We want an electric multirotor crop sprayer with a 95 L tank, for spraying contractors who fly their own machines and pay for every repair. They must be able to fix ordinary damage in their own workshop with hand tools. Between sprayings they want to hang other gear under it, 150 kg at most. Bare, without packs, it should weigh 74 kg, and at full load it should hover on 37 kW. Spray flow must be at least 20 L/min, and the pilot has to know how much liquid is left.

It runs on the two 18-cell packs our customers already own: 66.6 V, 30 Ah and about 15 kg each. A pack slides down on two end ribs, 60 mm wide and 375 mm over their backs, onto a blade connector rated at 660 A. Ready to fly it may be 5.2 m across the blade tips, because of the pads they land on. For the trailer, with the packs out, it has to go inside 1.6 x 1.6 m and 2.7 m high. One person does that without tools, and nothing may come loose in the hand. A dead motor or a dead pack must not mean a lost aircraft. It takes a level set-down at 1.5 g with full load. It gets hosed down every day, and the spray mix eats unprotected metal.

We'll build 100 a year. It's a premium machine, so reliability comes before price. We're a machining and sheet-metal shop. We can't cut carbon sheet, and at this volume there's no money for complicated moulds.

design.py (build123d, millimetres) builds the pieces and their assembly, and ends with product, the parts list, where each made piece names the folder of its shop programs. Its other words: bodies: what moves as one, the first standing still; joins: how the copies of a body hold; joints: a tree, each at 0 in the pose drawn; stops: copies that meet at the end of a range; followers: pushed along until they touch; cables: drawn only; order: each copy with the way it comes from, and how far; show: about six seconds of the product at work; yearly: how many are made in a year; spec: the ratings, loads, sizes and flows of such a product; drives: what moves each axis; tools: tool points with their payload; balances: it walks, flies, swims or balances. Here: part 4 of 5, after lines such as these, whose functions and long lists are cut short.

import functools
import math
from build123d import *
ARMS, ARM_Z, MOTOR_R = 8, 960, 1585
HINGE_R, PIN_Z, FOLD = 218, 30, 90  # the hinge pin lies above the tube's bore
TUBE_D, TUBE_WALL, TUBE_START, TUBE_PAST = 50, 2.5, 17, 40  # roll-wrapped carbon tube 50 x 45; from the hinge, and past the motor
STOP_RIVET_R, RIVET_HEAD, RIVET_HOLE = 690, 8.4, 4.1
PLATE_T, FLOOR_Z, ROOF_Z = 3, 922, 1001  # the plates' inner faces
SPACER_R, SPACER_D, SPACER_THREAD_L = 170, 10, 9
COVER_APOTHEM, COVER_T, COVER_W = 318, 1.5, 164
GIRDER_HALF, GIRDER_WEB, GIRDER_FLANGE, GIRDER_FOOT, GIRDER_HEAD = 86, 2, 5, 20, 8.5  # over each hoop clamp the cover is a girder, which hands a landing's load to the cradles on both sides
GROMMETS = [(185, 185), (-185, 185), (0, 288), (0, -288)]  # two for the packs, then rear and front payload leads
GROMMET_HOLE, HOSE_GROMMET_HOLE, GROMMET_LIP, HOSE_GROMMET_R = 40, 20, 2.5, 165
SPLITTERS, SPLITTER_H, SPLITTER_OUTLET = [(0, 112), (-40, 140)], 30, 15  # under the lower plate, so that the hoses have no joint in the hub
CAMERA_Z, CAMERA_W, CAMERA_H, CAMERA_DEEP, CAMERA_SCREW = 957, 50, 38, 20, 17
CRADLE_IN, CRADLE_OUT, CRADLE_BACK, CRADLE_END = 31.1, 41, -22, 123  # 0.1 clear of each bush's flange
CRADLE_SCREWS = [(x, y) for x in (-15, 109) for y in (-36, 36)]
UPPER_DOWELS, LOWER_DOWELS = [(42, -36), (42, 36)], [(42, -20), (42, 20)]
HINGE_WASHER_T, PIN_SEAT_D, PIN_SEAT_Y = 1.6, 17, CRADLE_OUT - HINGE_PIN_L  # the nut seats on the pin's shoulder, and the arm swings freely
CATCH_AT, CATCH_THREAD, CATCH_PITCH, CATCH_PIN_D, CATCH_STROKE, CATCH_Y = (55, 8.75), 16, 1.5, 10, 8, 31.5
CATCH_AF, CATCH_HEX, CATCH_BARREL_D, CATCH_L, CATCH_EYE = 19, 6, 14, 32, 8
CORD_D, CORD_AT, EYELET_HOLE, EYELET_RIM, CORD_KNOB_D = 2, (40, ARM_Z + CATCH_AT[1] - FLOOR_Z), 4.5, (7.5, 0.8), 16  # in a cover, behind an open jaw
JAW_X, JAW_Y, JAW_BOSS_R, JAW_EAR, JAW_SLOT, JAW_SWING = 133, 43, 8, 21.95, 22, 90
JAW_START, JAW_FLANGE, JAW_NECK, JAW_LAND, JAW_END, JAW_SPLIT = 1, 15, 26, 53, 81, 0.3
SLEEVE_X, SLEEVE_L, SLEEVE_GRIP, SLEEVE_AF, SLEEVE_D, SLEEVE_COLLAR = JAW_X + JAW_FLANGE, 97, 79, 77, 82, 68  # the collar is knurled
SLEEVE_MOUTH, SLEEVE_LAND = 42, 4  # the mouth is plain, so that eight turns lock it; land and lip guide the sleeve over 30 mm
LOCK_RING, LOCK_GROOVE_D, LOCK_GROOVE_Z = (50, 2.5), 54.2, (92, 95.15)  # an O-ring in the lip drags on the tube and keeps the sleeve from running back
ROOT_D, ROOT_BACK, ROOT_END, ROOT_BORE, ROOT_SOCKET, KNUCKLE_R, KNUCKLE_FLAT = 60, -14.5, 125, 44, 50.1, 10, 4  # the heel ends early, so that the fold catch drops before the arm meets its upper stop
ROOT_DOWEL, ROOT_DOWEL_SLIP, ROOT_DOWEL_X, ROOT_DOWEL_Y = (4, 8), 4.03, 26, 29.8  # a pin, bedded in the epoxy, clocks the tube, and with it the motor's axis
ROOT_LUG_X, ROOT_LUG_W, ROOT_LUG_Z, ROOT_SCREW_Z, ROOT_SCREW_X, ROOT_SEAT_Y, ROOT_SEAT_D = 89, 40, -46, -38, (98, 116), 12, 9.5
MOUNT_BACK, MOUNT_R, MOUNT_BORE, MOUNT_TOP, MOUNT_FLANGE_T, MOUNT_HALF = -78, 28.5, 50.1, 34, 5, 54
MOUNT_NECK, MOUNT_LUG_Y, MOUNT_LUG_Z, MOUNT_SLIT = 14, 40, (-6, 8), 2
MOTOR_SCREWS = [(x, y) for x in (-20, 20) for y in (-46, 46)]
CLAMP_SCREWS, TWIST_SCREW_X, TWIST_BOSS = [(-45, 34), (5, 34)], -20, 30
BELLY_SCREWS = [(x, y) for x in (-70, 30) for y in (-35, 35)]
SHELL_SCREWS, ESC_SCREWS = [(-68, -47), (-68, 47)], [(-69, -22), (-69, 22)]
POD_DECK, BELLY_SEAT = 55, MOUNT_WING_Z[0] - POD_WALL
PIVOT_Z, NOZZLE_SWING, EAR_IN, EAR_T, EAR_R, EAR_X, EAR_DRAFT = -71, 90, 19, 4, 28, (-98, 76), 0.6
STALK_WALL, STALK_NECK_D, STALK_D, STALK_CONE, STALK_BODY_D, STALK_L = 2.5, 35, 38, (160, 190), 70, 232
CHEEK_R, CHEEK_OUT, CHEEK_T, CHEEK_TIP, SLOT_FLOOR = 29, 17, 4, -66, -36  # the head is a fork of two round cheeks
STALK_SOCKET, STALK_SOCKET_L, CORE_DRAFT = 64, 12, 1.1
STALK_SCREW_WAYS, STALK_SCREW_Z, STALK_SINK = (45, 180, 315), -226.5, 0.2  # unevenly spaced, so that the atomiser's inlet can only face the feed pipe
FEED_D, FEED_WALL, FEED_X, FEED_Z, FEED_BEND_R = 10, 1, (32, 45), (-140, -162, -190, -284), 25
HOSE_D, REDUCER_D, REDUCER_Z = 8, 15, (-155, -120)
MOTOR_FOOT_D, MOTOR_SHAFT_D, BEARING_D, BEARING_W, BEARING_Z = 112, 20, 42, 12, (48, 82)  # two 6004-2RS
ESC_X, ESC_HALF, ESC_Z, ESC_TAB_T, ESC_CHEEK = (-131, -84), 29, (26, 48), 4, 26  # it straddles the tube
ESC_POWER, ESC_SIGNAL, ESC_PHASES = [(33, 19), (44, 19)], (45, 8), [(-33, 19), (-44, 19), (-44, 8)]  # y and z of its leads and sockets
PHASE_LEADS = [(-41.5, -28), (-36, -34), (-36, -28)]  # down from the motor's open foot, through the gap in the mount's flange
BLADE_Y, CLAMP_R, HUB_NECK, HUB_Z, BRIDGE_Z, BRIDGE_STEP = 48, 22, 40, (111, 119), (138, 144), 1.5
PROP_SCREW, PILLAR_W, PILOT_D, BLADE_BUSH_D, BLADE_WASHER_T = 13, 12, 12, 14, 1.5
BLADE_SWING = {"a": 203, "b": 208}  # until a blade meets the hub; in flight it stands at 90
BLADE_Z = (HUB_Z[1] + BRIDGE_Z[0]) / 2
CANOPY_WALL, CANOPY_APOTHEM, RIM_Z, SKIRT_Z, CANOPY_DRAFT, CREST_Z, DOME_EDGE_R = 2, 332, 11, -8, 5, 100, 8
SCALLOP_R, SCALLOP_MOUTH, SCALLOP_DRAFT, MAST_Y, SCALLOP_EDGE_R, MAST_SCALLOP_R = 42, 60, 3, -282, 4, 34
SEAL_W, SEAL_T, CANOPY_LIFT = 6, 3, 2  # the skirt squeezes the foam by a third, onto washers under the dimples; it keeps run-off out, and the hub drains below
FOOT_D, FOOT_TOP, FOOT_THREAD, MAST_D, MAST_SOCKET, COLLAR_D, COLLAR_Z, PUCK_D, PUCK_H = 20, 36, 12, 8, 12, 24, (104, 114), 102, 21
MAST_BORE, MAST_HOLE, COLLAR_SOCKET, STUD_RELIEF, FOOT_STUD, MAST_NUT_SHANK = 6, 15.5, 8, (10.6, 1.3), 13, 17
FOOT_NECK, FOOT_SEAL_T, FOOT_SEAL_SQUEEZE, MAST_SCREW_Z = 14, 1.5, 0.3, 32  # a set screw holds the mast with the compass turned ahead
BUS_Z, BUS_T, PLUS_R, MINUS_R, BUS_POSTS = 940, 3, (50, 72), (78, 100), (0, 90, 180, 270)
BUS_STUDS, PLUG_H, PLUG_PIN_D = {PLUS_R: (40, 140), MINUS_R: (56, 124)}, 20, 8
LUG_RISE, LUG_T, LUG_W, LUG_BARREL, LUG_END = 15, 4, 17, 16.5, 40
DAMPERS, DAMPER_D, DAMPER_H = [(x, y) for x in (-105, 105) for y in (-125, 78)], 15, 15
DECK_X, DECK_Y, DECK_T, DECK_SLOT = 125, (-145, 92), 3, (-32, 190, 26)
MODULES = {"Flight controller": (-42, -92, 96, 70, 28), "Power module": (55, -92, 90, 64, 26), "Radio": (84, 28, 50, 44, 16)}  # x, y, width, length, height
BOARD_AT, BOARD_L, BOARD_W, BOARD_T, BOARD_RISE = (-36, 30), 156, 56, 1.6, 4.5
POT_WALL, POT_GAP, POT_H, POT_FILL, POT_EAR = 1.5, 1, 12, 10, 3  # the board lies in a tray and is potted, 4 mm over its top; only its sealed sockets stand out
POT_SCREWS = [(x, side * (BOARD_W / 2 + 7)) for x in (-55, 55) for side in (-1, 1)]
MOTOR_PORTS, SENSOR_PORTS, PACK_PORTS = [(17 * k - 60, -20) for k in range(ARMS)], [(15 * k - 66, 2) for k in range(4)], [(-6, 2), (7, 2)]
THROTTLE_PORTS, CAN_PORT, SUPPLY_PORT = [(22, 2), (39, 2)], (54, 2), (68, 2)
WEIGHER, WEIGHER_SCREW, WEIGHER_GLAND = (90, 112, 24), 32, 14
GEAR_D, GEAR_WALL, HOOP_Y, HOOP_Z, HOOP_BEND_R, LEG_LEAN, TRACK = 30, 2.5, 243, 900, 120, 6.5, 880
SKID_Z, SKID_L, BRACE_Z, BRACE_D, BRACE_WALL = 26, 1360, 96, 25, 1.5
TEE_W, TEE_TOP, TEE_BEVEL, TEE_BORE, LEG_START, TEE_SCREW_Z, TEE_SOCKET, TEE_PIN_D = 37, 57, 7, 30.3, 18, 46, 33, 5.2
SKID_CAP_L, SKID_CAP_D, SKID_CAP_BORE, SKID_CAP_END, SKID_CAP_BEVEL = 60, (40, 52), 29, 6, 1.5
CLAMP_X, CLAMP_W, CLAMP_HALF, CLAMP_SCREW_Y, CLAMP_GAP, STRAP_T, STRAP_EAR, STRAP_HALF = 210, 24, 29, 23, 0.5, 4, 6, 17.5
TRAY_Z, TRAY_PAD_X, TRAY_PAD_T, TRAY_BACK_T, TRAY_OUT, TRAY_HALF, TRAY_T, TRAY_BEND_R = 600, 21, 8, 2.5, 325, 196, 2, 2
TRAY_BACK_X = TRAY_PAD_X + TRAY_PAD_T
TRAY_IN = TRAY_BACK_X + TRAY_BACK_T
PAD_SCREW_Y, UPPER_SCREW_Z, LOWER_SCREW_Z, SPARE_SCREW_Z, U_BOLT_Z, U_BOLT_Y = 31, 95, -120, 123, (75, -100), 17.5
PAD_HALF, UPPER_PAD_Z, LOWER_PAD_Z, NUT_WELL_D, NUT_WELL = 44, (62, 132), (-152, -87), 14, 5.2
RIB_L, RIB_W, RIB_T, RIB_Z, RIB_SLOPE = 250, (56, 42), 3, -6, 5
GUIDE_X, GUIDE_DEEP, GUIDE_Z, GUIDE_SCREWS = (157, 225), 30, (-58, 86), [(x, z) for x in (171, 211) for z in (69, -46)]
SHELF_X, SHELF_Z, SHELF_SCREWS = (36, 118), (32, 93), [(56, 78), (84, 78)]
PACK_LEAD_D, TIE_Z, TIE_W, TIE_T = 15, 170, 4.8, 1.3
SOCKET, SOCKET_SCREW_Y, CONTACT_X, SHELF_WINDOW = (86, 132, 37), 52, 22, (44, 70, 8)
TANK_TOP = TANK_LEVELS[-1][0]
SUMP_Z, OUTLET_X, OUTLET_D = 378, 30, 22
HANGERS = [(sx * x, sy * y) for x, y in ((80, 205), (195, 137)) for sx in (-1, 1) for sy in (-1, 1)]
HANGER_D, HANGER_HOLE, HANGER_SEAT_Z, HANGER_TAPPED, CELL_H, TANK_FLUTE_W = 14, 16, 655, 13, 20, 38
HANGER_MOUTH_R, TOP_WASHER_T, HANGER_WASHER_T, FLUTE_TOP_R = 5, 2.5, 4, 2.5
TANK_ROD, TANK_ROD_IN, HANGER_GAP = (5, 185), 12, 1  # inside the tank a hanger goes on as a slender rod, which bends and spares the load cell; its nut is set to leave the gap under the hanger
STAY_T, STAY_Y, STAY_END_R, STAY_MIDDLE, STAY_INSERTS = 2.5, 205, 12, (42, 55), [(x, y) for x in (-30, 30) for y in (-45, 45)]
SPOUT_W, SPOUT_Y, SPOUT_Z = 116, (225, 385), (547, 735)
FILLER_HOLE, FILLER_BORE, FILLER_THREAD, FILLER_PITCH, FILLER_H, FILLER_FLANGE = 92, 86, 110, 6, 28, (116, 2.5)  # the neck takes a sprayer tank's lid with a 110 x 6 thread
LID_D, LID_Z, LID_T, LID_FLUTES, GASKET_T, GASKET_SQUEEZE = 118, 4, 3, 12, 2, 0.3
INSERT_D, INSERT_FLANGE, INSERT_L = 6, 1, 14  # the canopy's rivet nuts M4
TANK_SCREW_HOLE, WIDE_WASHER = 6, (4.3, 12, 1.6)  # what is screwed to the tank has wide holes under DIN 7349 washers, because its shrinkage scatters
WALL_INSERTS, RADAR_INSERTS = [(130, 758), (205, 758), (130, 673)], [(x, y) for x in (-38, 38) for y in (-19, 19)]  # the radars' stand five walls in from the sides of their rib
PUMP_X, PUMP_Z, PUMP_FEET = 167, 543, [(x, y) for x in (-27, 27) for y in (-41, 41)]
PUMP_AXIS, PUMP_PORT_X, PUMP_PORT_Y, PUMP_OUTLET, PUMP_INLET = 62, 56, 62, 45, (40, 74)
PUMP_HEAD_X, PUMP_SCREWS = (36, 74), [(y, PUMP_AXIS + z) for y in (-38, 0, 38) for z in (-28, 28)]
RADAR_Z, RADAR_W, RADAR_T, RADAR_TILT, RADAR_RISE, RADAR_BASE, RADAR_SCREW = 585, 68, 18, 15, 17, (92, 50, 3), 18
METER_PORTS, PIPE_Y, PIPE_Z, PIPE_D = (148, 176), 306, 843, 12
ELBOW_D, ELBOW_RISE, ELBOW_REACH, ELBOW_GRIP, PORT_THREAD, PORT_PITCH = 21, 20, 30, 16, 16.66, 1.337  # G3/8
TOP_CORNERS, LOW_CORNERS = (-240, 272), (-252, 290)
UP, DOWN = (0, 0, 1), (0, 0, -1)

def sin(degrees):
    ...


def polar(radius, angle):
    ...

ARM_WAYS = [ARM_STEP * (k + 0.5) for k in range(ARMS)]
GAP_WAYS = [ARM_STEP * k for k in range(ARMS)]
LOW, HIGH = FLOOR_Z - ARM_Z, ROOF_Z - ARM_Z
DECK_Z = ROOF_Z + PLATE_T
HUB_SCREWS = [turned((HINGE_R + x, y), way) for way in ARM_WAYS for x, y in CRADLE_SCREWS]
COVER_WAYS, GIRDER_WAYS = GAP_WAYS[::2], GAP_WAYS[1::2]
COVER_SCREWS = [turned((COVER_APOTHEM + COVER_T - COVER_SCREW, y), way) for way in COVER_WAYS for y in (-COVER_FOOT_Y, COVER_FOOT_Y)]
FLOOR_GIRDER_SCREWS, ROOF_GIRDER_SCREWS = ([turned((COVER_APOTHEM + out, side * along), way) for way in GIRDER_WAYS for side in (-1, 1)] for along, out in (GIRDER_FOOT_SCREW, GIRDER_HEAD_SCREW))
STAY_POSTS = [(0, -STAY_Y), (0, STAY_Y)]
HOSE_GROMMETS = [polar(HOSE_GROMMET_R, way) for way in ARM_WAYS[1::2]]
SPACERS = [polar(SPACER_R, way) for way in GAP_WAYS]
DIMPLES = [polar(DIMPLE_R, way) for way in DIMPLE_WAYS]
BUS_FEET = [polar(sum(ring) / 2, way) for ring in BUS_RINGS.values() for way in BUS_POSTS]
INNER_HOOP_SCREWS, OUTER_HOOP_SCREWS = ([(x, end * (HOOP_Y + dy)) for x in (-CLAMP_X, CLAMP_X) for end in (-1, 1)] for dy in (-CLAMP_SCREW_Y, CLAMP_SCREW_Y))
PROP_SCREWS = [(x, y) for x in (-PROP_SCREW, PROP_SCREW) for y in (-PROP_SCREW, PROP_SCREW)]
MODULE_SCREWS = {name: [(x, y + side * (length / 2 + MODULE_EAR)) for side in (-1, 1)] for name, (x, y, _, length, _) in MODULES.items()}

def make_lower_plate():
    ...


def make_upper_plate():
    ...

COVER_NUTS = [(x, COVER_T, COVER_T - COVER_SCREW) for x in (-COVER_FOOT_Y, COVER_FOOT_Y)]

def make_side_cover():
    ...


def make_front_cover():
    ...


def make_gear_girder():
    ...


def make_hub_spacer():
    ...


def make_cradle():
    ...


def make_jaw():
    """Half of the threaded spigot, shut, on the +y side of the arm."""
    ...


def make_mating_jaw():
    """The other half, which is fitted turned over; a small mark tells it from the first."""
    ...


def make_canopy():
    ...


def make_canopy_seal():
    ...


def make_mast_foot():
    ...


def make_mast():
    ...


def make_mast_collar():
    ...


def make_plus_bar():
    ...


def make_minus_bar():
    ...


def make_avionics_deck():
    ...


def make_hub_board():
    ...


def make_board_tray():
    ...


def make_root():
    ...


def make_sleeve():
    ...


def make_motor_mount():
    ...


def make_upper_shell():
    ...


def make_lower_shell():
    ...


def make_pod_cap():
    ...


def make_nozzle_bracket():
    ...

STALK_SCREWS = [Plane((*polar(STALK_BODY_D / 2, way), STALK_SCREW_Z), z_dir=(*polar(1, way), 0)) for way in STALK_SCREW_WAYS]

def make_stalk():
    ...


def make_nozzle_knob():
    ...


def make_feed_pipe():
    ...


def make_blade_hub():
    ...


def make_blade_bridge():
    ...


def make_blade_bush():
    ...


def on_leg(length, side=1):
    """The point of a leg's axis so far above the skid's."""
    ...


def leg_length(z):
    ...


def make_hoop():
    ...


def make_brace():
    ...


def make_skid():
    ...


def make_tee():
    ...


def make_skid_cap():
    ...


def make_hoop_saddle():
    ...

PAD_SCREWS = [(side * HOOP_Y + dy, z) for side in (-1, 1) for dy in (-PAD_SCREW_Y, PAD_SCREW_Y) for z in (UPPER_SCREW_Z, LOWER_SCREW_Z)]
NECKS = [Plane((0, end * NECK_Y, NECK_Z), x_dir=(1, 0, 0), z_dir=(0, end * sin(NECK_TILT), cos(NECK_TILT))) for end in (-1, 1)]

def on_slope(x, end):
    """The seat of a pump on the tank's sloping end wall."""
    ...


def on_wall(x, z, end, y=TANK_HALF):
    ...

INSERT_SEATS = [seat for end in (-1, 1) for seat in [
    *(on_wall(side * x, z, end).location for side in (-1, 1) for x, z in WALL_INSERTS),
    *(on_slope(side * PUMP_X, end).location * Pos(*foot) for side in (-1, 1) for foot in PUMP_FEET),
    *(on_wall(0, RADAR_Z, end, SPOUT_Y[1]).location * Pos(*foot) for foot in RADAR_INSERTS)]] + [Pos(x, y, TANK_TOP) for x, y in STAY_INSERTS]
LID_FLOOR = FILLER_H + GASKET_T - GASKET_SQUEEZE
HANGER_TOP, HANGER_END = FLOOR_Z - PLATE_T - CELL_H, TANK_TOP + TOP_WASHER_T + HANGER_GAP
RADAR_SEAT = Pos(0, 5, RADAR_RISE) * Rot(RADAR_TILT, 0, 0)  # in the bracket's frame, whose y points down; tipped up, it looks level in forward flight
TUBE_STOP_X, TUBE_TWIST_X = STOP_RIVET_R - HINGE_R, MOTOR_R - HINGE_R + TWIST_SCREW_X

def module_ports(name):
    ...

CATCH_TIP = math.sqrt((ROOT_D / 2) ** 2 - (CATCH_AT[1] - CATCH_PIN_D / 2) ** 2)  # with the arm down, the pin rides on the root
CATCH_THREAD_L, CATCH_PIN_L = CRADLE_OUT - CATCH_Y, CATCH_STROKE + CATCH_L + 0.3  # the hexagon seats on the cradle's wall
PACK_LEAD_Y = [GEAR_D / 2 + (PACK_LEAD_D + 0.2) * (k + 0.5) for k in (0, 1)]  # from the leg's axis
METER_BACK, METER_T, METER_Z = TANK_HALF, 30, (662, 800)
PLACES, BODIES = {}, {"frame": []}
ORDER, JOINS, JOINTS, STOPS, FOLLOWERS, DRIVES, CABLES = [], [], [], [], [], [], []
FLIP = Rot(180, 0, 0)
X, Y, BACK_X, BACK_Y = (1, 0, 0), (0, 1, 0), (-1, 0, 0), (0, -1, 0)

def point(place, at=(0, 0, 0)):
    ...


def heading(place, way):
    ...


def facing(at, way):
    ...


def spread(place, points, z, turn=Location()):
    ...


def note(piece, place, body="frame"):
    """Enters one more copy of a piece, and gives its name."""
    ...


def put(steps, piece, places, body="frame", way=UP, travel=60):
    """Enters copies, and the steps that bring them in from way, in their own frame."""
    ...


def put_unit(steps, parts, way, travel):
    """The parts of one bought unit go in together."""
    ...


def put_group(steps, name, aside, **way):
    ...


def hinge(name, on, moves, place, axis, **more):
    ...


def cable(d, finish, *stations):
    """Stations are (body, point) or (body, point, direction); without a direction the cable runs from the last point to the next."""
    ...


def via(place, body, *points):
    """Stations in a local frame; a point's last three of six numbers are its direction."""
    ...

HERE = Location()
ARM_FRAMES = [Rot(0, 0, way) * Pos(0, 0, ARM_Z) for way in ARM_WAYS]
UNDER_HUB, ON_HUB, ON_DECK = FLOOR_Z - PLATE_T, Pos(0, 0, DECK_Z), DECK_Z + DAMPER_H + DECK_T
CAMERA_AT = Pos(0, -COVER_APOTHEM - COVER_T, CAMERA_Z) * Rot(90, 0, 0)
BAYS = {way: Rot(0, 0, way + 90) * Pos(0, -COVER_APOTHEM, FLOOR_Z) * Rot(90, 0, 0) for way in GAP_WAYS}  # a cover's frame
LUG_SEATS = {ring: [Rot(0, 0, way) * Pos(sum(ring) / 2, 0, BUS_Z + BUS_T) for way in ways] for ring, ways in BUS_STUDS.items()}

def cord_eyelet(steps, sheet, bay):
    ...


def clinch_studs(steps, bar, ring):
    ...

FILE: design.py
def build_hub_floor():
    put(ORDER, "Lower plate", Pos(0, 0, UNDER_HUB))
    put(ORDER, "Grommet", spread(HERE, GROMMETS, UNDER_HUB))
    put(ORDER, "Hose grommet", spread(HERE, HOSE_GROMMETS, UNDER_HUB))
    put(ORDER, "Hose splitter", spread(HERE, SPLITTERS, UNDER_HUB), way=DOWN)
    put(ORDER, "Screw M5x10", spread(HERE, SPLITTERS, FLOOR_Z))
    put(ORDER, "Bus insulator", spread(HERE, BUS_FEET, FLOOR_Z))
    put(ORDER, "Screw M4x8", spread(HERE, BUS_FEET, UNDER_HUB, FLIP))
    put(ORDER, "Weighing module", Pos(0, 0, UNDER_HUB), way=DOWN)
    put(ORDER, "Screw M4x10", spread(HERE, [(-WEIGHER_SCREW, 0), (WEIGHER_SCREW, 0)], FLOOR_Z))
    bus, top = [], BUS_Z + BUS_T
    plus = put(bus, "Plus bar", Pos(0, 0, BUS_Z))
    clinch_studs(bus, plus, PLUS_R)
    plugs = put(bus, "Power plug", [Rot(0, 0, way) * Pos(0, 0, top) for way in ARM_WAYS])
    minus = put(bus, "Minus bar", Pos(0, 0, BUS_Z), way=DOWN)
    clinch_studs(bus, minus, MINUS_R)
    JOINS.extend([plug, bar, "solder"] for plug in plugs for bar in (plus, minus))
    put_group(ORDER, "bus", bus, **{"from": UP, "travel": 80})
    put(ORDER, "Screw M4x8", spread(HERE, BUS_FEET, top))
    put(ORDER, "Load cell", spread(HERE, HANGERS, UNDER_HUB), way=DOWN)
    put(ORDER, "Screw M8x12", spread(HERE, HANGERS, FLOOR_Z))
    put(ORDER, "Hoop saddle", [Pos(x, y, HOOP_Z) for x in (-CLAMP_X, CLAMP_X) for y in (-HOOP_Y, HOOP_Y)], way=DOWN)
    put(ORDER, "Screw M5x10", spread(HERE, OUTER_HOOP_SCREWS, FLOOR_Z))
    for way in GIRDER_WAYS:
        aside = []
        cord_eyelet(aside, put(aside, "Gear girder", BAYS[way]), BAYS[way])
        put_group(ORDER, f"girder {way:g}", aside, **{"from": UP, "travel": 120})
    put(ORDER, "Screw M5x10", spread(HERE, FLOOR_GIRDER_SCREWS, UNDER_HUB, FLIP))
    put(ORDER, "Screw M5x16", spread(HERE, INNER_HOOP_SCREWS, FLOOR_Z + GIRDER_FLANGE), travel=100)
    put(ORDER, "Hub spacer", spread(HERE, SPACERS, FLOOR_Z), travel=100)
    put(ORDER, "Screw M4x10", spread(HERE, SPACERS, UNDER_HUB, FLIP))

def build_nozzle(steps, n, pod, arm):
    bracket = put(steps, "Nozzle bracket", pod, arm, DOWN, 100)
    put(steps, "Screw M4x8", spread(pod, BELLY_SCREWS, BELLY_SEAT, FLIP), arm, travel=100)
    pivot = pod * Pos(0, 0, PIVOT_Z)
    stalk_at, nozzle, disc, aside = pivot * Rot(0, 90, 0), f"nozzle {n}", f"disc {n}", []
    stalk = put(aside, "Nozzle stalk", stalk_at, nozzle)
    parts = [("Atomiser housing", stalk_at, nozzle), ("Atomiser stator", stalk_at, nozzle), ("Atomiser shroud", stalk_at, nozzle), ("Spray disc", stalk_at, disc)]
    _, stator, shroud, rotor = put_unit(aside, parts, heading(stalk_at, DOWN), 60)
    put(aside, "Sunk screw M3x8", [stalk_at * seat.offset(-STALK_SINK).location for seat in STALK_SCREWS], nozzle, travel=30)
    feed = note("Feed pipe", stalk_at, nozzle)
    aside.append({"put": [feed], "path": [heading(stalk_at, (0, 0, 14)), heading(stalk_at, (40, 0, 0))]})
    JOINS.extend([feed, end, "press"] for end in (shroud, put(aside, "Hose reducer", stalk_at * Pos(FEED_X[0], 0, 0), nozzle, travel=30)))  # push-in collets with O-rings
    put_group(steps, nozzle, aside, **{"from": heading(pod, DOWN), "travel": 120})
    sides = [pivot * Rot(90 * side, 0, 0) for side in (1, -1)]
    washers = [note("Friction washer", side * Pos(0, 0, CHEEK_OUT), arm) for side in sides]
    steps.append({"put": washers, "from": heading(pod, DOWN), "travel": 80})
    knob_seat, wing_seat = (side * Pos(0, 0, EAR_IN + EAR_T - 0.2) for side in sides)
    put(steps, "Wing screw", wing_seat, arm, travel=130)
    put(steps, "Nozzle knob", knob_seat, arm, travel=80)
    hinge(f"swing {n}", arm, nozzle, pivot, BACK_Y, range=[0, NOZZLE_SWING], holds_by=[washers[0], stalk])
    STOPS.extend({"joint": f"swing {n}", "at": at, "between": [stalk, bracket]} for at in (0, NOZZLE_SWING))
    hinge(f"spray {n}", nozzle, disc, stalk_at, UP)
    DRIVES.append({"joint": f"spray {n}", "by": [stator, rotor], "rated": 0.17, "peak": 0.25, "speed": 14000 * 6, "brake": False})
    cable(4, "black rubber", *via(pod, arm, (ESC_X[1], -34, 5, *X), (-62, -44, -3), (-20, -47, -4), (44, -44, -6), (58, -9, -16), (58, -6, -34, *DOWN), (52, -8, -80)),
          *via(stalk_at, nozzle, (33, -7, 12), (22, -4, -14), (0, 0, SLOT_FLOOR, *DOWN), (0, 0, STALK_SOCKET_L - 1 - STALK_L, *DOWN)))
    return via(pod, arm, (TUBE_PAST - 12, 0, -6, *X), (58, 2, -32, *DOWN), (50, 2, -84)) + via(stalk_at, nozzle, (FEED_X[0] + 8, 0, -10, *DOWN), (FEED_X[0], 0, REDUCER_Z[1], *DOWN))


def build_rotor(steps, n, level, pod, upright, arm):
    rotor = f"rotor {n}"
    parts = [(piece, pod, arm) for piece in ("Motor base", "Motor stator", "Motor winding")] + [(piece, pod, rotor) for piece in ("Motor bell", "Motor magnets")]
    parts += [(f"Motor bearing {ring} ring", pod * Pos(0, 0, z), body) for ring, body in (("outer", arm), ("inner", rotor)) for z in BEARING_Z]
    _, stator, _, bell, *_ = put_unit(steps, parts + [("Motor snap ring", pod * Pos(0, 0, BEARING_Z[0]), rotor)], heading(pod, UP), 100)
    put(steps, "Cap screw M6x16", spread(pod, MOTOR_SCREWS, MOUNT_TOP - MOUNT_FLANGE_T, FLIP), arm, travel=100)
    hinge(f"rotor {n}", arm, rotor, level, UP if upright else DOWN)
    DRIVES.append({"joint": f"rotor {n}", "by": [stator, bell], "rated": 22, "peak": 36, "speed": 2600 * 6, "brake": False})
    hub = put(steps, "Blade hub", pod, rotor)
    pivots = [(0, BLADE_Y), (0, -BLADE_Y)]
    put(steps, "Blade bush", spread(pod, pivots, HUB_Z[1]), rotor)
    put(steps, "Blade washer", spread(pod, pivots, HUB_Z[1]), rotor)
    rings = put(steps, "Blade O-ring", spread(pod, pivots, HUB_Z[1] + BLADE_WASHER_T / 2), rotor)
    for letter, side, o_ring in zip("ab", (1, -1), rings):
        at = pod * Pos(0, side * BLADE_Y, BLADE_Z) * (HERE if upright else FLIP) * Rot(0, 0, 180)
        name = put(steps, "Upper blade" if upright else "Lower blade", at, f"blade {n}{letter}", UP if upright else DOWN)
        hinge(f"spread {n}{letter}", rotor, f"blade {n}{letter}", pod * Pos(0, side * BLADE_Y, BLADE_Z), (0, 0, -side), range=[0, BLADE_SWING[letter]], holds_by=[o_ring, name])
        STOPS.append({"joint": f"spread {n}{letter}", "at": BLADE_SWING[letter], "between": [name, hub]})
    put(steps, "Blade washer", spread(pod, pivots, BRIDGE_Z[0] - BLADE_WASHER_T), rotor)
    put(steps, "Blade O-ring", spread(pod, pivots, BRIDGE_Z[0] - BLADE_WASHER_T / 2), rotor)
    put(steps, "Blade bridge", pod, rotor)
    put(steps, "Sunk screw M6x45", spread(pod, PROP_SCREWS, BRIDGE_Z[1] - BRIDGE_STEP), rotor)
    put(steps, "Sunk screw M8x35", spread(pod, pivots, BRIDGE_Z[1]), rotor)


def wire_arm(n, frame, pod, upright, arm, hose):
    """Two 10 mm2 silicone leads and the screened throttle lead sag in the hub for the fold, pass under the hinge pin, run through the tube and turn back to the controller."""
    flip, plug_top = 1 if upright else -1, BUS_Z + BUS_T + PLUG_H - ARM_Z
    mouth, far = round(HINGE_R + ROOT_BACK + 4), MOTOR_R + TUBE_PAST - 10
    for ring, side, colour in ((PLUS_R, 1, "red"), (MINUS_R, -1, "black")):
        r, y, outer = sum(ring) / 2, 11 * side, side * flip < 0
        cable(7, f"{colour} rubber", *via(frame, "frame", (r, 0, plug_top, *UP), (r + 23, y, plug_top + 23, *X), (162, 1.5 * y, -26, *X)),
              *via(frame, arm, (mouth, y, 0, *X), (mouth + 60, y, 2, *X), (far, y, 2, *X)),
              *via(pod, arm, (58 + 11 * outer, 24 - 2 * outer, 10, *Y), (34, ESC_POWER[outer][0], 17, *BACK_X), (ESC_X[1], *ESC_POWER[outer], *BACK_X)))
    cable(4, "grey rubber", *from_board(MOTOR_PORTS[n - 1]), *via(frame, "frame", (92, 0, 32), (135, 0, -10, *X), (170, 0, 28, *X)), *via(frame, arm, (mouth, 0, 11, *X), (mouth + 60, 0, 12, *X), (far, 0, 12, *X)),
          *via(pod, arm, (72, 24, 0, *Y), (40, ESC_SIGNAL[0], 7, *BACK_X), (ESC_X[1], *ESC_SIGNAL, *BACK_X)))
    for lead, socket in zip(PHASE_LEADS, ESC_PHASES):  # the three phases are plugged in from below, before the belly is closed
        cable(5, "black rubber", *via(pod, arm, (*lead, POD_DECK, *DOWN), (*lead, MOUNT_TOP, *DOWN), (ESC_X[1] + 5, *socket, *BACK_X)))
    if hose:
        (tee_x, tee_y), side = SPLITTERS[n < 5], 1 if n in (2, 8) else -1
        z, way = UNDER_HUB - SPLITTER_OUTLET, ARM_WAYS[n - 1] - 360 * (n == 8)
        under = [(*polar(tee_y - 4, 90 - side * a), z) for a in range(30 + 10 * (n == 4), int(abs(90 - way)) - 15, 25)] or [(20, tee_y, z, *X)]
        slack = [(x, 10 * (-1) ** k, -13, *X) for k, x in enumerate(range(mouth + 120, far - 80, 60))]  # the fold draws on these waves
        cable(HOSE_D, "black plastic", *via(HERE, "frame", (tee_x + side * 20, tee_y, z, side, 0, 0), *under),
              *via(frame, "frame", (HOSE_GROMMET_R, 0, LOW - PLATE_T / 2, 0.5, 0, 1)),
              *via(frame, arm, (mouth, 0, -11, *X), (mouth + 60, 0, -12, *X), *slack, (far - 40, 0, -8, *X)), *hose)


def from_board(port):
    """From a socket of the hub board over the board's edge and down through the deck's slot."""
    x, y = BOARD_AT[0] + port[0], BOARD_AT[1] + port[1]
    top, slot = ON_DECK + BOARD_RISE + BOARD_T, max(-84, x)
    return via(HERE, "frame", (x, y, top, *UP), (x, y - 13, top + 24, *BACK_Y), (slot, DECK_SLOT[0], top + 6, *DOWN), (slot, DECK_SLOT[0], DECK_Z + 2, *DOWN))


def build_arm(n):
    frame, arm, steps, upright = ARM_FRAMES[n - 1], f"arm {n}", [], n % 2 == 0
    at = frame * Pos(HINGE_R, 0, 0)
    level = frame * Pos(MOTOR_R, 0, 0)
    roll = HERE if upright else FLIP
    pod, pin = level * roll, at * Pos(0, 0, PIN_Z)
    tube = put(steps, "Arm tube", at * roll, arm)
    lock, sleeve_at = [], at * Pos(SLEEVE_X, 0, 0) * Rot(0, 90, 0)
    sleeve = put(lock, "Lock sleeve", sleeve_at, f"sleeve {n}")
    drag = put(lock, "Lock O-ring", sleeve_at * Pos(0, 0, sum(LOCK_GROOVE_Z) / 2), f"sleeve {n}", travel=20)
    put_group(steps, f"sleeve {n}", lock, **{"from": heading(at, BACK_X), "travel": 260})
    root = put(steps, "Root", at, arm, BACK_X, 130)
    key = put(steps, "Root dowel", at * facing((ROOT_DOWEL_X, ROOT_DOWEL_Y, 0), Y), arm, travel=20)
    put(steps, "Cap screw M5x30", [at * facing((x, ROOT_SEAT_Y, ROOT_SCREW_Z), Y) for x in ROOT_SCREW_X], arm)
    bushes = put(steps, "Hinge bush", [pin * facing((0, side * ROOT_D / 2, 0), (0, side, 0)) for side in (-1, 1)], arm)
    stop = put(steps, "Stop rivet", at * roll * facing((TUBE_STOP_X, -TUBE_D / 2, 0), BACK_Y), arm)
    mount = put(steps, "Motor mount", pod, arm, X, 140)
    put(steps, "Screw M4x8", pod * facing((TWIST_SCREW_X, -TWIST_BOSS, 0), BACK_Y), arm)
    put(steps, "Cap screw M5x16", spread(pod, CLAMP_SCREWS, MOUNT_LUG_Z[0], FLIP), arm)
    put(steps, "Speed controller", pod, arm)
    put(steps, "Screw M4x10", spread(pod, ESC_SCREWS, MOUNT_TOP + ESC_TAB_T), arm)
    put(steps, "Upper pod shell" if upright else "Lower pod shell", pod, arm, travel=110)
    put(steps, "Tapping screw", spread(pod, SHELL_SCREWS, MOUNT_TOP - MOUNT_FLANGE_T, FLIP), arm, travel=100)
    build_rotor(steps, n, level, pod, upright, arm)
    hose = None
    if upright:
        hose = build_nozzle(steps, n, pod, arm)
    else:
        put(steps, "Pod cap", pod, arm, DOWN)
        put(steps, "Screw M4x8", spread(pod, BELLY_SCREWS, BELLY_SEAT, FLIP), arm)
    joint = []
    cradle = put(joint, "Cradle", at)
    for letter, piece, turn in (("a", "Lock jaw", HERE), ("b", "Mating jaw", FLIP)):
        shut = at * turn * Pos(JAW_X, 0, 0)
        post = shut * Pos(0, JAW_Y, 0)
        jaw = note(piece, post * Rot(0, 0, JAW_SWING) * Pos(0, -JAW_Y, 0), f"jaw {n}{letter}")
        joint.append({"put": [jaw], "path": [heading(shut, (60, 10, 0)), [0, 0, 100]]})
        hinge(f"gate {n}{letter}", "frame", f"jaw {n}{letter}", post, DOWN, range=[0, JAW_SWING], after={f"lock {n}.slide": JAW_END + 20}, holds_by="hand")
        STOPS.extend([{"joint": f"gate {n}{letter}", "at": 0, "between": [jaw, cradle]}, {"joint": f"gate {n}{letter}", "at": JAW_SWING, "between": [jaw, tube]}])
    put(joint, "Jaw pin", spread(at, [(JAW_X, -JAW_Y), (JAW_X, JAW_Y)], HIGH), travel=100)
    put_group(joint, arm, steps, **{"from": UP, "travel": 400})
    put(joint, "Hinge pin", pin * facing((0, PIN_SEAT_Y, 0), BACK_Y), travel=110)
    put(joint, "Hinge washer", pin * facing((0, CRADLE_OUT, 0), Y), travel=30)
    put(joint, "Lock nut M8", pin * facing((0, CRADLE_OUT + HINGE_WASHER_T, 0), Y), travel=30)
    plunger = [at * facing((CATCH_AT[0], y, CATCH_AT[1]), Y) for y in (CATCH_Y, CATCH_TIP)]
    _, catch = put_unit(joint, [("Fold catch", plunger[0]), ("Fold catch pin", plunger[1], f"catch {n}")], heading(at, Y), 30)
    put_group(ORDER, f"folding {arm}", joint, **{"from": UP, "travel": 400})
    put(ORDER, "Hub screw M5x12", spread(at, CRADLE_SCREWS, LOW - PLATE_T, FLIP))
    JOINS.extend([[root, tube, "clamp"], [root, tube, "glue"], [mount, tube, "clamp"], [stop, tube, "crimp"], [key, root, "glue"],
                  *([bush, root, "press"] for bush in bushes)])
    JOINTS.append({"name": f"catch {n}", "type": "slide", "on": "frame", "moves": f"catch {n}", "at": point(plunger[1]), "axis": heading(at, BACK_Y),
                   "range": [CATCH_TIP - CATCH_Y, CATCH_TIP - CATCH_Y + CATCH_STROKE]})
    FOLLOWERS.append({"joint": f"catch {n}", "between": [catch, root], "toward": 1})
    eyelet = BAYS[GAP_WAYS[n % ARMS]] * Pos(*CORD_AT, COVER_T)
    cable(CORD_D, "black plastic", *via(plunger[1], f"catch {n}", (0, 0, CATCH_PIN_L + CATCH_EYE, *UP)), *via(eyelet, "frame", (-4, 0, -8), (0, 0, 0, *UP), (0, 0, CORD_KNOB_D / 2 + 1, *UP)))
    # The catch keeps a raised arm up; one hand pulls the knob, and the other tips the arm off the pin and carries it down, with 50 N at the pod
    hinge(f"fold {n}", "frame", arm, pin, BACK_Y, range=[0, FOLD], holds_by=[catch, root])
    STOPS.extend([{"joint": f"fold {n}", "at": 0, "between": [root, cradle]}, {"joint": f"fold {n}", "at": FOLD, "between": [root, "Upper plate-1"]}])
    JOINTS.append({"name": f"lock {n}", "type": "turn-slide", "on": arm, "moves": f"sleeve {n}", "at": point(at, (SLEEVE_X, 0, 0)), "axis": heading(at, X),
                   "range": [-SLEEVE_IN, SLEEVE_OUT], "holds_by": [drag, tube]})
    STOPS.extend([{"joint": f"lock {n}.slide", "at": -SLEEVE_IN, "between": [sleeve, jaw]}, {"joint": f"lock {n}.slide", "at": SLEEVE_OUT, "between": [sleeve, stop]}])
    wire_arm(n, frame, pod, upright, arm, hose)


SLEEVE_IN, SLEEVE_OUT = 9.6, TUBE_STOP_X - RIVET_HEAD / 2 - SLEEVE_X - SLEEVE_L
LOCK_TRAVEL = JAW_END - JAW_FLANGE - SLEEVE_MOUTH


def build_hub_roof():
    for way in COVER_WAYS:
        aside, at, front = [], BAYS[way], way == 270
        sheet = put(aside, "Front cover" if front else "Side cover", at)
        clinch(aside, sheet, [at * facing(nut, Y) for nut in COVER_NUTS])
        cord_eyelet(aside, sheet, at)
        if front:
            put_unit(aside, [("Camera", CAMERA_AT), ("Camera lens", CAMERA_AT)], BACK_Y, 40)
            put(aside, "Screw M3x6", spread(CAMERA_AT, [(-CAMERA_SCREW, 0), (CAMERA_SCREW, 0)], -COVER_T, FLIP))
        put_group(ORDER, f"cover {way:g}", aside, **{"from": UP, "travel": 120})
    put(ORDER, "Screw M4x8", spread(HERE, COVER_SCREWS, UNDER_HUB, FLIP))
    put(ORDER, "Cord knob", [bay * Pos(*CORD_AT, COVER_T) for bay in BAYS.values()], travel=10)
    roof = []
    plate = put(roof, "Upper plate", Pos(0, 0, ROOF_Z))
    JOINS.append([put(roof, "Mast nut", ON_HUB * Pos(0, MAST_Y, 0), way=DOWN, travel=20), plate, "crimp"])
    JOINS.extend([nut, plate, "crimp"] for nut in put(roof, "Rivet nut M4", spread(ON_HUB, DIMPLES, 0)))
    put(roof, "Damper", spread(ON_HUB, DAMPERS, 0))
    put(roof, "Lock nut M4", spread(HERE, DAMPERS, ROOF_Z, FLIP))
    put_group(ORDER, "upper plate", roof, **{"from": UP, "travel": 150})
    put(ORDER, "Hub screw M5x12", spread(HERE, HUB_SCREWS, DECK_Z))
    put(ORDER, "Screw M4x10", spread(HERE, SPACERS + ROOF_GIRDER_SCREWS, DECK_Z))
    for n, frame in enumerate(ARM_FRAMES, 1):  # only now, with all screws tight, are the dowels' holes drilled and reamed, from outside and with the chips drawn off
        at = frame * Pos(HINGE_R, 0, 0)
        dowels = put(ORDER, "Cradle dowel", spread(at, UPPER_DOWELS, HIGH + PLATE_T) + spread(at, LOWER_DOWELS, LOW - PLATE_T, FLIP), travel=20)
        JOINS.extend([dowel, f"Cradle-{n}", "glue"] for dowel in dowels)
    put(ORDER, "Stay post", spread(HERE, STAY_POSTS, 0), way=DOWN, travel=200)
    put(ORDER, "Hub screw M5x12", spread(HERE, STAY_POSTS, DECK_Z))
    JOINS.append([put(ORDER, "Canopy seal", ON_HUB), plate, "glue"])


def build_avionics():
    """With the trays on and their leads drawn in, the lugs are bolted down through the bay; the deck then covers them."""
    for seat in LUG_SEATS[MINUS_R] + LUG_SEATS[PLUS_R]:
        ORDER.append({"put": [note("Cable lug", seat)], "path": [[0, 0, 22], heading(seat, (-30, 0, 0)), [0, 0, 100]]})
        put(ORDER, "Lock nut M8", seat * Pos(0, 0, LUG_T), travel=100)
    put(ORDER, "Avionics deck", Pos(0, 0, ON_DECK - DECK_T))
    put(ORDER, "Lock nut M4", spread(HERE, DAMPERS, ON_DECK))
    for name, (x, y, *_) in MODULES.items():
        put(ORDER, name, Pos(x, y, ON_DECK) * Rot(0, 0, 180 * (y > 0)))
    put(ORDER, "Screw M3x6", spread(HERE, sum(MODULE_SCREWS.values(), []), ON_DECK + 3))
    aside, at = [], Pos(*BOARD_AT, ON_DECK)
    potted = [put(aside, "Board tray", at), put(aside, "Hub board", at * Pos(0, 0, BOARD_RISE))]
    resin = note("Potting", at)
    aside.append({"put": [resin], "in_place": "poured"})
    JOINS.extend([resin, part, "glue"] for part in potted)
    put_group(ORDER, "potted board", aside, **{"from": UP, "travel": 60})
    put(ORDER, "Screw M3x6", spread(at, POT_SCREWS, POT_EAR))


def build_canopy():
    """Last of all, when every lead is plugged in. The antenna's lead comes up through canopy, foot and mast, and is plugged into the antenna."""
    put(ORDER, "Canopy washer", spread(ON_HUB, DIMPLES, INSERT_FLANGE))
    put(ORDER, "Canopy", ON_HUB * Pos(0, 0, CANOPY_LIFT), travel=150)
    put(ORDER, "Screw M4x10", spread(ON_HUB, DIMPLES, CANOPY_LIFT + CANOPY_WALL), travel=100)
    mast_at = ON_HUB * Pos(0, MAST_Y, 0)
    put(ORDER, "Mast seal", mast_at * Pos(0, 0, CANOPY_LIFT + RIM_Z), travel=100)
    _, mast, collar = (put(ORDER, piece, mast_at, travel=100) for piece in ("Mast foot", "Mast", "Mast collar"))
    JOINS.append([mast, collar, "glue"])
    put(ORDER, "Set screw M3x3", mast_at * facing((0, -MAST_D / 2 - 3, MAST_SCREW_Z), BACK_Y), travel=30)
    put_unit(ORDER, [("Satellite antenna", mast_at), ("Status light lens", mast_at)], UP, 40)


def bolt_tees(steps, tees, z):
    for piece, side in (("Sleeve nut M5", -1), ("Screw M5x30", 1)):
        put(steps, piece, [tee * facing((side * TEE_W / 2, 0, z), (side, 0, 0)) for tee in tees])


def build_landing_gear():
    for end in (-1, 1):
        aside, at = [], Pos(0, end * HOOP_Y, 0)
        JOINS.append([put(aside, "Leg hoop", at), put(aside, "Brace", at * Pos(0, 0, BRACE_Z), way=DOWN, travel=200), "weld"])
        put_group(ORDER, f"hoop {end}", aside, **{"from": DOWN, "travel": 300})
        clamps = [Pos(x, end * HOOP_Y, HOOP_Z) * Rot(0, 0, 90 - 90 * end) for x in (-CLAMP_X, CLAMP_X)]
        straps = put(ORDER, "Hoop strap", clamps, way=DOWN)
        JOINS.extend([strap, aside[0]["put"][0], "clamp"] for strap in straps)
        put(ORDER, "Screw M5x16", [at * Pos(0, -CLAMP_SCREW_Y, -CLAMP_GAP - STRAP_EAR) * FLIP for at in clamps])
        put(ORDER, "Cam lever", [at * Pos(0, CLAMP_SCREW_Y, -CLAMP_GAP - STRAP_EAR) * Rot(0, 180, 0) for at in clamps])
    for turn in (0, 180):
        aside, at = [], Rot(0, 0, turn) * Pos(TRACK / 2, 0, SKID_Z) * Rot(0, -LEG_LEAN, 0)
        skid = put(aside, "Skid", at)
        tees = [at * Pos(0, end * HOOP_Y, 0) for end in (-1, 1)]
        for end, tee in zip((-1, 1), tees):
            put(aside, "Tee", tee, way=(0, end, 0), travel=480)
            cap = put(aside, "Skid cap", at * facing((0, end * (SKID_L / 2 - SKID_CAP_L), 0), (0, end, 0)), travel=80)
            JOINS.append([cap, skid, "press"])
        bolt_tees(aside, tees, 0)
        put_group(ORDER, f"skid {turn}", aside, **{"from": heading(at, DOWN), "travel": 100})
        bolt_tees(ORDER, tees, TEE_SCREW_Z)


def clinch(steps, sheet, places):
    JOINS.extend([nut, sheet, "press"] for nut in put(steps, "Clinch nut M4", places, travel=20))

def build_tray(side):
    at = Rot(0, 0, 90 - 90 * side) * Pos(on_leg(leg_length(TRAY_Z))) * Rot(0, -LEG_LEAN, 0)
    flat = at * Plane.YZ.location  # x along the tray, y up the leg, z out
    for y in (-HOOP_Y, HOOP_Y):
        for pad, z in zip(("Upper tray pad", "Lower tray pad"), U_BOLT_Z):
            put(ORDER, "U-bolt", flat * Pos(y, z, 0), way=DOWN, travel=70)
            put(ORDER, "U-bolt saddle", flat * Pos(y, z, 0))
            put(ORDER, pad, flat * Pos(y, 0, TRAY_PAD_X))
            put(ORDER, "Lock nut M5", spread(flat, [(y - U_BOLT_Y, z), (y + U_BOLT_Y, z)], TRAY_BACK_X - NUT_WELL))
    aside = []
    back = put(aside, "Tray back", flat * Pos(0, 0, TRAY_BACK_X))
    frame = put(aside, "Tray frame", at, way=X)
    JOINS.append([frame, back, "weld"])
    for end in (1, -1):
        seat = at * Pos(TRAY_IN + RIB_T * sin(RIB_SLOPE) / 2, end * TRAY_HALF, RIB_Z) * Rot(0, -RIB_SLOPE, 0) * (HERE if end > 0 else FLIP) * Pos(0, 0, -RIB_T / 2)
        rib = put(aside, "Tray rib", seat, way=Y, travel=80)
        JOINS.extend([[rib, frame, "weld"], [rib, back, "weld"]])
    put(aside, "Edge trim", flat * Pos(0, 0, TRAY_BACK_X), way=DOWN, travel=20)
    shelf, socket_at = [], at * Pos(sum(SHELF_X) / 2, 0, SHELF_Z[1])
    bridge = put(shelf, "Socket shelf", at)
    clinch(shelf, bridge, [at * facing((x, end * (TRAY_HALF - 2 * TRAY_T), z), (0, -end, 0)) for x, z in SHELF_SCREWS for end in (1, -1)])
    put_unit(shelf, [("Pack socket", socket_at), ("Pack contacts", socket_at)], heading(at, UP), 40)
    put(shelf, "Screw M5x10", spread(socket_at, [(0, -SOCKET_SCREW_Y), (0, SOCKET_SCREW_Y)], -TRAY_T, FLIP))
    put_group(aside, f"shelf {side}", shelf, **{"from": heading(at, UP), "travel": 100})
    for end in (1, -1):
        rail = []
        guide = put(rail, "Pack guide", at * Pos(sum(GUIDE_X) / 2, end * (TRAY_HALF - TRAY_T), 0) * Rot(0, 0, 90 - 90 * end))
        clinch(rail, guide, [at * facing((x, end * (TRAY_HALF - 2 * TRAY_T), z), (0, -end, 0)) for x, z in GUIDE_SCREWS])
        put_group(aside, f"guide {side} {end}", rail, **{"from": heading(at, UP), "travel": 180})
        put(aside, "Screw M4x6", [at * facing((x, end * TRAY_HALF, z), (0, end, 0)) for x, z in GUIDE_SCREWS + SHELF_SCREWS], travel=110)
    put_group(ORDER, f"tray {side}", aside, **{"from": heading(at, X), "travel": 100})
    put(ORDER, "Screw M5x10", spread(flat, PAD_SCREWS, TRAY_IN))
    put(ORDER, "Screw M5x8", spread(flat, [(y + dy, SPARE_SCREW_Z) for y in (-HOOP_Y, HOOP_Y) for dy in (-PAD_SCREW_Y, PAD_SCREW_Y)], TRAY_BACK_X))  # these fill spare threads
    tie = note("Cable tie", at * Pos(0, side * HOOP_Y, TIE_Z) * (HERE if side > 0 else FLIP))
    ORDER.append({"put": [tie], "in_place": "tied"})
    JOINS.append([tie, "Leg hoop-2", "clamp"])
    for ring, pole, colour in ((PLUS_R, -1, "red"), (MINUS_R, 1, "black")):  # 70 mm2, behind the tray and up the rear hoop
        y, (gx, gy), lug = HOOP_Y - PACK_LEAD_Y[pole < 0], GROMMETS[side < 0], LUG_SEATS[ring][side < 0]
        cable(PACK_LEAD_D, "black rubber", *via(at, "frame", (sum(SHELF_X) / 2, side * 15 * pole, SHELF_Z[1] - 8, *DOWN), (TRAY_BACK_X, side * (15 + 15 * pole), 28 - 8 * pole, *BACK_X),
                                       (-6, side * (80 + 10 * pole), 26 - 8 * pole), (-2, side * (y - 48), 44 - 10 * pole), (0, side * (y - 9), 105), (0, side * y, TIE_Z - 15, *UP), (0, side * y, TIE_Z + 10, *UP)),
              *via(HERE, "frame", (side * 305, y - 16, 872), (side * 240, gy + 8 * pole, 880), (gx, gy + 8 * pole, FLOOR_Z, -0.3 * side, 0, 1),
                   (side * (142 - 16 * pole), 138 + 20 * pole, 958)), *via(lug, "frame", (LUG_END, 0, LUG_RISE, *BACK_X)))
    y = HOOP_Y - (PACK_LEAD_Y[0] + PACK_LEAD_Y[1]) / 2  # the pack's own data lead lies in the groove between the two
    cable(3, "black rubber", *via(at, "frame", (sum(SHELF_X) / 2, 0, SHELF_Z[1] - 8), (sum(SHELF_X) / 2 - 12, -side * 14, 52), (TRAY_BACK_X, -side * 16, 26), (-14, side * 10, 14), (-16, side * (y - 60), 22), (-9, side * (y - 4), 105), (-6, side * y, TIE_Z)),
          *via(HERE, "frame", (side * 300, y - 16, 884), (side * 236, gy, 890), (gx - side * 11, gy, FLOOR_Z), (side * 130, 140, 982), (side * 60, 100, 992), (side * 14 - 36, 20, 994)), *to_board(PACK_PORTS[side > 0]))


def washered(steps, screw, seats, ways, travel):
    """Screws into the tank's inserts, each over a wide washer that is slid in from its way."""
    for seat, way in zip(seats, ways):
        put(steps, "Wide washer M4", seat, way=way, travel=40)
    put(steps, screw, [seat * Pos(0, 0, WIDE_WASHER[2]) for seat in seats], travel=travel)


def build_tank():
    put(ORDER, "Hanger", spread(HERE, HANGERS, 0), way=DOWN, travel=100)
    put(ORDER, "Tank rod", spread(HERE, HANGERS, HANGER_END + TANK_ROD_IN), way=DOWN)
    aside = []
    tank = put(aside, "Tank", HERE)
    JOINS.extend([insert, tank, "press"] for insert in put(aside, "Tank insert", INSERT_SEATS, travel=40))
    stay = []
    plate = put(stay, "Tank stay", Pos(0, 0, TANK_TOP))
    JOINS.extend([pin, plate, "press"] for pin in put(stay, "Stay pin", spread(HERE, STAY_POSTS, TANK_TOP), way=DOWN, travel=30))
    put_group(aside, "stay", stay, **{"from": UP, "travel": 100})
    washered(aside, "Screw M4x12", spread(HERE, STAY_INSERTS, TANK_TOP + STAY_T), [UP] * len(STAY_INSERTS), 60)
    put(aside, "Shoulder washer", spread(HERE, HANGERS, TANK_TOP))
    necks = put(aside, "Filler neck", [neck.location for neck in NECKS])
    bosses = put(aside, "Outlet boss", [Pos(x, 0, SUMP_Z) for x in (-OUTLET_X, OUTLET_X)], way=DOWN)
    JOINS.extend([tank, part, "weld"] for part in necks + bosses)  # spin-welded
    for name, neck, seat in zip(("front", "rear"), NECKS, necks):
        JOINS.append([put(aside, "Strainer", neck.location, travel=80), seat, "rests"])
        lid = []
        cap = put(lid, "Filler cap", neck.location, f"{name} cap")
        JOINS.append([put(lid, "Cap gasket", neck.location * Pos(0, 0, LID_FLOOR - GASKET_T), f"{name} cap", DOWN), cap, "press"])
        JOINS.append([put(lid, "Breather valve", neck.location * Pos(0, 0, LID_FLOOR + LID_T), f"{name} cap", travel=30), cap, "snap"])
        put_group(aside, f"{name} cap", lid, **{"from": heading(neck.location, UP), "travel": 60})
        JOINTS.append({"name": f"{name} cap", "type": "screw", "on": "frame", "moves": f"{name} cap", "at": point(neck.location), "axis": heading(neck.location, UP),
                       "pitch": FILLER_PITCH, "range": [0, 3 * 360], "comes_out": True})
    for end in (-1, 1):
        unit, seat = [], on_wall(0, RADAR_Z, end, SPOUT_Y[1]).location
        put(unit, "Radar bracket", seat)
        put(unit, "Radar", seat * RADAR_SEAT)
        put(unit, "Screw M3x8", spread(seat * RADAR_SEAT, [(-RADAR_SCREW, 0), (RADAR_SCREW, 0)], -RADAR_BASE[2], FLIP))
        put_group(aside, f"radar {end}", unit, **{"from": (0, end, 0), "travel": 120})
        washered(aside, "Screw M4x12", spread(seat, RADAR_INSERTS, RADAR_BASE[2]), [X if x > 0 else BACK_X for x, _ in RADAR_INSERTS], 120)
        lead = via(seat * RADAR_SEAT, "frame", (0, RADAR_W / 2 + 17, RADAR_T / 2, *Y)) + via(HERE, "frame", (12, end * 412, 520), (30, end * 376, 540), (48, end * 300, 540), (68, end * 276, 556), (67, end * 297, 640), (80, end * 296, 668), (81, end * 295, 700), (81, end * 295, 825))
        cable(4, "light grey rubber", *lead, *into_hub(end, 8), *to_board(SENSOR_PORTS[end > 0]))
    put(aside, "Flow meter", HERE, way=Y, travel=200)
    washered(aside, "Screw M4x12", [facing((x, METER_BACK + 4, z), Y) for x, z in WALL_INSERTS], [UP] * len(WALL_INSERTS), 200)
    cable(4, "light grey rubber", *via(HERE, "frame", (130, PIPE_Y, METER_Z[1] + 8, *UP), (110, 292, 832)), *into_hub(1, 2), *to_board(SENSOR_PORTS[2]))
    for k, (side, name) in enumerate(((-1, "Left"), (1, "Right"))):
        pump = on_slope(side * PUMP_X, 1).location
        unit = []
        body = put(unit, "Pump", pump)
        put(unit, "Screw M4x10", [pump * facing((PUMP_HEAD_X[1], *at), X) for at in PUMP_SCREWS], travel=15)
        put_group(aside, f"{name} pump", unit, **{"from": heading(pump, UP), "travel": 200})
        washered(aside, "Screw M4x12", spread(pump, PUMP_FEET, 4), [Y if y > 0 else BACK_Y for _, y in PUMP_FEET], 200)
        JOINS.append([put(aside, "Blanking plug", pump * facing((PUMP_HEAD_X[k] + 5 * side, *PUMP_INLET), (side, 0, 0)), travel=30), body, "press"])  # a push-in collet with an O-ring
        sump = Pos(side * OUTLET_X, 0, SUMP_Z - 2 - ELBOW_RISE) * FLIP * Rot(0, 0, -90)
        low = pump * Plane((PUMP_PORT_X, PUMP_PORT_Y + ELBOW_RISE, PUMP_OUTLET), x_dir=(side, 0, 0), z_dir=Y).location
        top = Pos(METER_PORTS[k], PIPE_Y, PIPE_Z) * Rot(0, 0, 90 - 90 * side)
        put(aside, "Port elbow", sump)
        corners = []
        for port, piece, run in ((low, f"{name} low pipe", abs(LOW_CORNERS[k] - side * PUMP_X - PUMP_PORT_X)), (top, f"{name} top pipe", abs(TOP_CORNERS[k] - METER_PORTS[k]))):
            line = []
            corners.append(port * Pos(run, 0, 0) * Rot(0, 0, 180))
            first = put(line, "Port elbow", port)
            middle = put(line, piece, port * facing((ELBOW_REACH - ELBOW_GRIP, 0, 0), X))
            JOINS.extend([[middle, first, "press"], [middle, put(line, "Union elbow", corners[-1], way=BACK_X), "press"]])  # push-in collets with O-rings
            put_group(aside, piece, line, **{"from": heading(port, UP), "travel": 150})
        cable(PIPE_D, "clear", *via(sump, "frame", (ELBOW_REACH, 0, 0, *X)), *via(HERE, "frame", (side * 32, 110, 376), *[((-36, 215, 428), (-42, 296, 470)), ((48, 215, 428), (90, 310, 470))][k]),
              *via(pump, "frame", (PUMP_HEAD_X[1 - k] - 5 * side, *PUMP_INLET, side, 0, 0)))
        cable(PIPE_D, "light grey plastic", *via(corners[0], "frame", (0, 0, -ELBOW_REACH, *DOWN)), *via(HERE, "frame", (side * 287 - 8 * (side < 0) * side, 316, 640, *UP)), *via(corners[1], "frame", (0, 0, -ELBOW_REACH, *UP)))
        x, (tee_x, tee_y) = METER_PORTS[k], SPLITTERS[k]
        cable(PIPE_D, "clear", *via(HERE, "frame", (x, PIPE_Y, METER_Z[0] - 14, *DOWN), (x - 20, 322, 612, -0.8, 0.6, 0), (100 + 14 * k, 338, 670, *UP), (100 + 14 * k, 338, 790, *UP), (104 + 14 * k, 280, 826, *BACK_Y),
                                    (104 + 14 * k, tee_y + 60, 822), (tee_x + 50, tee_y + 6, 828), (tee_x, tee_y, UNDER_HUB - SPLITTER_H, *UP)))
        cable(6, "light grey rubber", *via(pump, "frame", (-60, -40, PUMP_AXIS, *BACK_Y)), *via(HERE, "frame", (side * 98, 304, 660), (side * 92, 296, 825)), *into_hub(1, -4 - 6 * k),
              *to_module("Power module", k))
    put_group(ORDER, "tank", aside, path=[[0, 0, -220], [0, -1400, 0]])
    JOINS.extend([tank, washer, "rests"] for washer in put(ORDER, "Hanger washer", spread(HERE, HANGERS, HANGER_SEAT_Z, FLIP), travel=260))
    put(ORDER, "Lock nut M5", spread(HERE, HANGERS, HANGER_SEAT_Z - HANGER_WASHER_T, FLIP), travel=260)


def into_hub(end, x):
    """Up through the front or rear grommet, and inward past the stay post and over the bus bars to the deck's slot."""
    y = GROMMETS[2][1]
    return via(HERE, "frame", (x + 20, end * (y - 8), 878), (x, end * y, FLOOR_Z, *UP), (x, end * (y - 40), 972), (x + math.copysign(15, x), end * STAY_Y, 984), (x + math.copysign(14, x), end * SPACER_R, 988), (x * 3, end * 60 - 20, 992))


def to_board(port):
    return [(body, at, [-v for v in way]) for body, at, way in reversed(from_board(port))]


def module_socket(name, port):
    """The mouth of one of a module's sockets, which all face the deck's slot, and the way out of it."""
    x, y, _, length, height = MODULES[name]
    way = -math.copysign(1, y)
    return (x + module_ports(name)[port], y + way * (length / 2 + 6), ON_DECK + height / 2 - 2), way


def to_module(name, port):
    (x, y, z), way = module_socket(name, port)
    return via(HERE, "frame", (min(x, 80), DECK_SLOT[0], DECK_Z + 4, *UP), (x, y, z, 0, -way, 0))


def wire_avionics():
    for ring, port, colour in ((PLUS_R, 2, "red"), (MINUS_R, 4, "black")):  # the power module's leads are soldered to the bars, and it has its own fuses
        cable(5, f"{colour} rubber", *via(HERE, "frame", (*polar(sum(ring) / 2, -45), BUS_Z + BUS_T, *UP), (*polar(sum(ring) / 2, -35), 985)), *to_module("Power module", port))
    for name, socket, port in (("Power module", 3, SUPPLY_PORT), ("Flight controller", 0, THROTTLE_PORTS[1]), ("Flight controller", 2, THROTTLE_PORTS[0]), ("Flight controller", 3, CAN_PORT)):
        (x, y, z), way = module_socket(name, socket)
        bx, by = BOARD_AT[0] + port[0], BOARD_AT[1] + port[1]
        cable(4, "grey rubber", *via(HERE, "frame", (x, y, z, 0, way, 0.3), ((x + bx) / 2, -14, z + 22), (bx, by - 12, z + 22), (bx, by, ON_DECK + BOARD_RISE + BOARD_T, *DOWN)))
    (x, y, z), _ = module_socket("Power module", 5)
    (fx, fy, fz), _ = module_socket("Flight controller", 4)
    cable(4, "red rubber", *via(HERE, "frame", (x, y, z, *Y), (x - 24, y + 20, z + 12, *BACK_X), (fx + 24, y + 20, z + 12, *BACK_X), (fx, fy, fz, *BACK_Y)))  # two separate 12 V feeds
    (x, y, z), _ = module_socket("Radio", 0)
    (fx, fy, fz), _ = module_socket("Flight controller", 5)
    cable(4, "grey rubber", *via(HERE, "frame", (x, y, z, *BACK_Y), (30, -26, z + 4), (fx, fy, fz, *BACK_Y)))
    cable(4, "black rubber", *via(ON_HUB, "frame", (0, MAST_Y, COLLAR_Z[1] + 9, *DOWN), (0, MAST_Y, -FOOT_STUD - 1, *DOWN), (-10, -240, -26), (-14, -STAY_Y, -32), (-16, -SPACER_R, -16), (-30, -70, -12)), *to_module("Flight controller", 1))
    below, socket = to_module("Radio", 1)
    cable(4, "black rubber", *via(CAMERA_AT, "frame", (0, 0, 0, *DOWN), (-20, 14, -70), (-18, 24, -150)), *via(HERE, "frame", (30, -70, 992)), below, *via(HERE, "frame", (86, -28, z)), socket)
    cable(4, "grey rubber", *via(HERE, "frame", (0, 0, UNDER_HUB + 12, *UP), (-8, -20, 985)), *to_board(SENSOR_PORTS[3]))
    for x, y in HANGERS:
        edge = (math.copysign(WEIGHER[0] / 2, x), math.copysign(30, y)) if abs(x) > abs(y) else (math.copysign(32, x), math.copysign(WEIGHER[1] / 2, y))
        start = Vector(x, y) + (Vector(edge) - Vector(x, y)).normalized() * HANGER_D / 2
        cable(2.5, "light grey rubber", *via(HERE, "frame", (start.X, start.Y, UNDER_HUB - 6), (*edge, UNDER_HUB - 6)))


build_hub_floor()
for number in range(1, ARMS + 1):
    build_arm(number)
build_hub_roof()
build_landing_gear()
build_tray(1)
build_tray(-1)
build_avionics()
build_tank()
wire_avionics()
build_canopy()


def copies(piece, shape):
    return [place * shape for place in PLACES[piece]]


if __name__ == "__main__":
    assembly = Compound(children=[
        *copies("Lower plate", make_lower_plate()),  # Lower plate
        *copies("Upper plate", make_upper_plate()),  # Upper plate
        *copies("Side cover", make_side_cover()),  # Side cover
        *copies("Front cover", make_front_cover()),  # Front cover
        *copies("Gear girder", make_gear_girder()),  # Gear girder
        *copies("Hub spacer", make_hub_spacer()),  # Hub spacer
        *copies("Cradle", make_cradle()),  # Cradle
        *copies("Lock jaw", make_jaw()),  # Lock jaw
        *copies("Mating jaw", make_mating_jaw()),  # Mating jaw
        *copies("Canopy", make_canopy()),  # Canopy
        *copies("Canopy seal", make_canopy_seal()),  # Canopy seal
        *copies("Mast foot", make_mast_foot()),  # Mast foot
        *copies("Mast", make_mast()),  # Mast
        *copies("Mast collar", make_mast_collar()),  # Mast collar
        *copies("Plus bar", make_plus_bar()),  # Plus bar
        *copies("Minus bar", make_minus_bar()),  # Minus bar
        *copies("Avionics deck", make_avionics_deck()),  # Avionics deck
        *copies("Hub board", make_hub_board()),  # Hub board
        *copies("Board tray", make_board_tray()),  # Board tray
        *copies("Root", make_root()),  # Root
        *copies("Lock sleeve", make_sleeve()),  # Lock sleeve
        *copies("Motor mount", make_motor_mount()),  # Motor mount
        *copies("Upper pod shell", make_upper_shell()),  # Upper pod shell
        *copies("Lower pod shell", make_lower_shell()),  # Lower pod shell
        *copies("Pod cap", make_pod_cap()),  # Pod cap
        *copies("Nozzle bracket", make_nozzle_bracket()),  # Nozzle bracket
        *copies("Nozzle stalk", make_stalk()),  # Nozzle stalk
        *copies("Nozzle knob", make_nozzle_knob()),  # Nozzle knob
        *copies("Feed pipe", make_feed_pipe()),  # Feed pipe
        *copies("Blade hub", make_blade_hub()),  # Blade hub
        *copies("Blade bridge", make_blade_bridge()),  # Blade bridge
        *copies("Blade bush", make_blade_bush()),  # Blade bush
        *copies("Leg hoop", make_hoop()),  # Leg hoop
        *copies("Brace", make_brace()),  # Brace
        *copies("Skid", make_skid()),  # Skid
        *copies("Tee", make_tee()),  # Tee
        *copies("Skid cap", make_skid_cap()),  # Skid cap
        *copies("Hoop saddle", make_hoop_saddle()),  # Hoop saddle
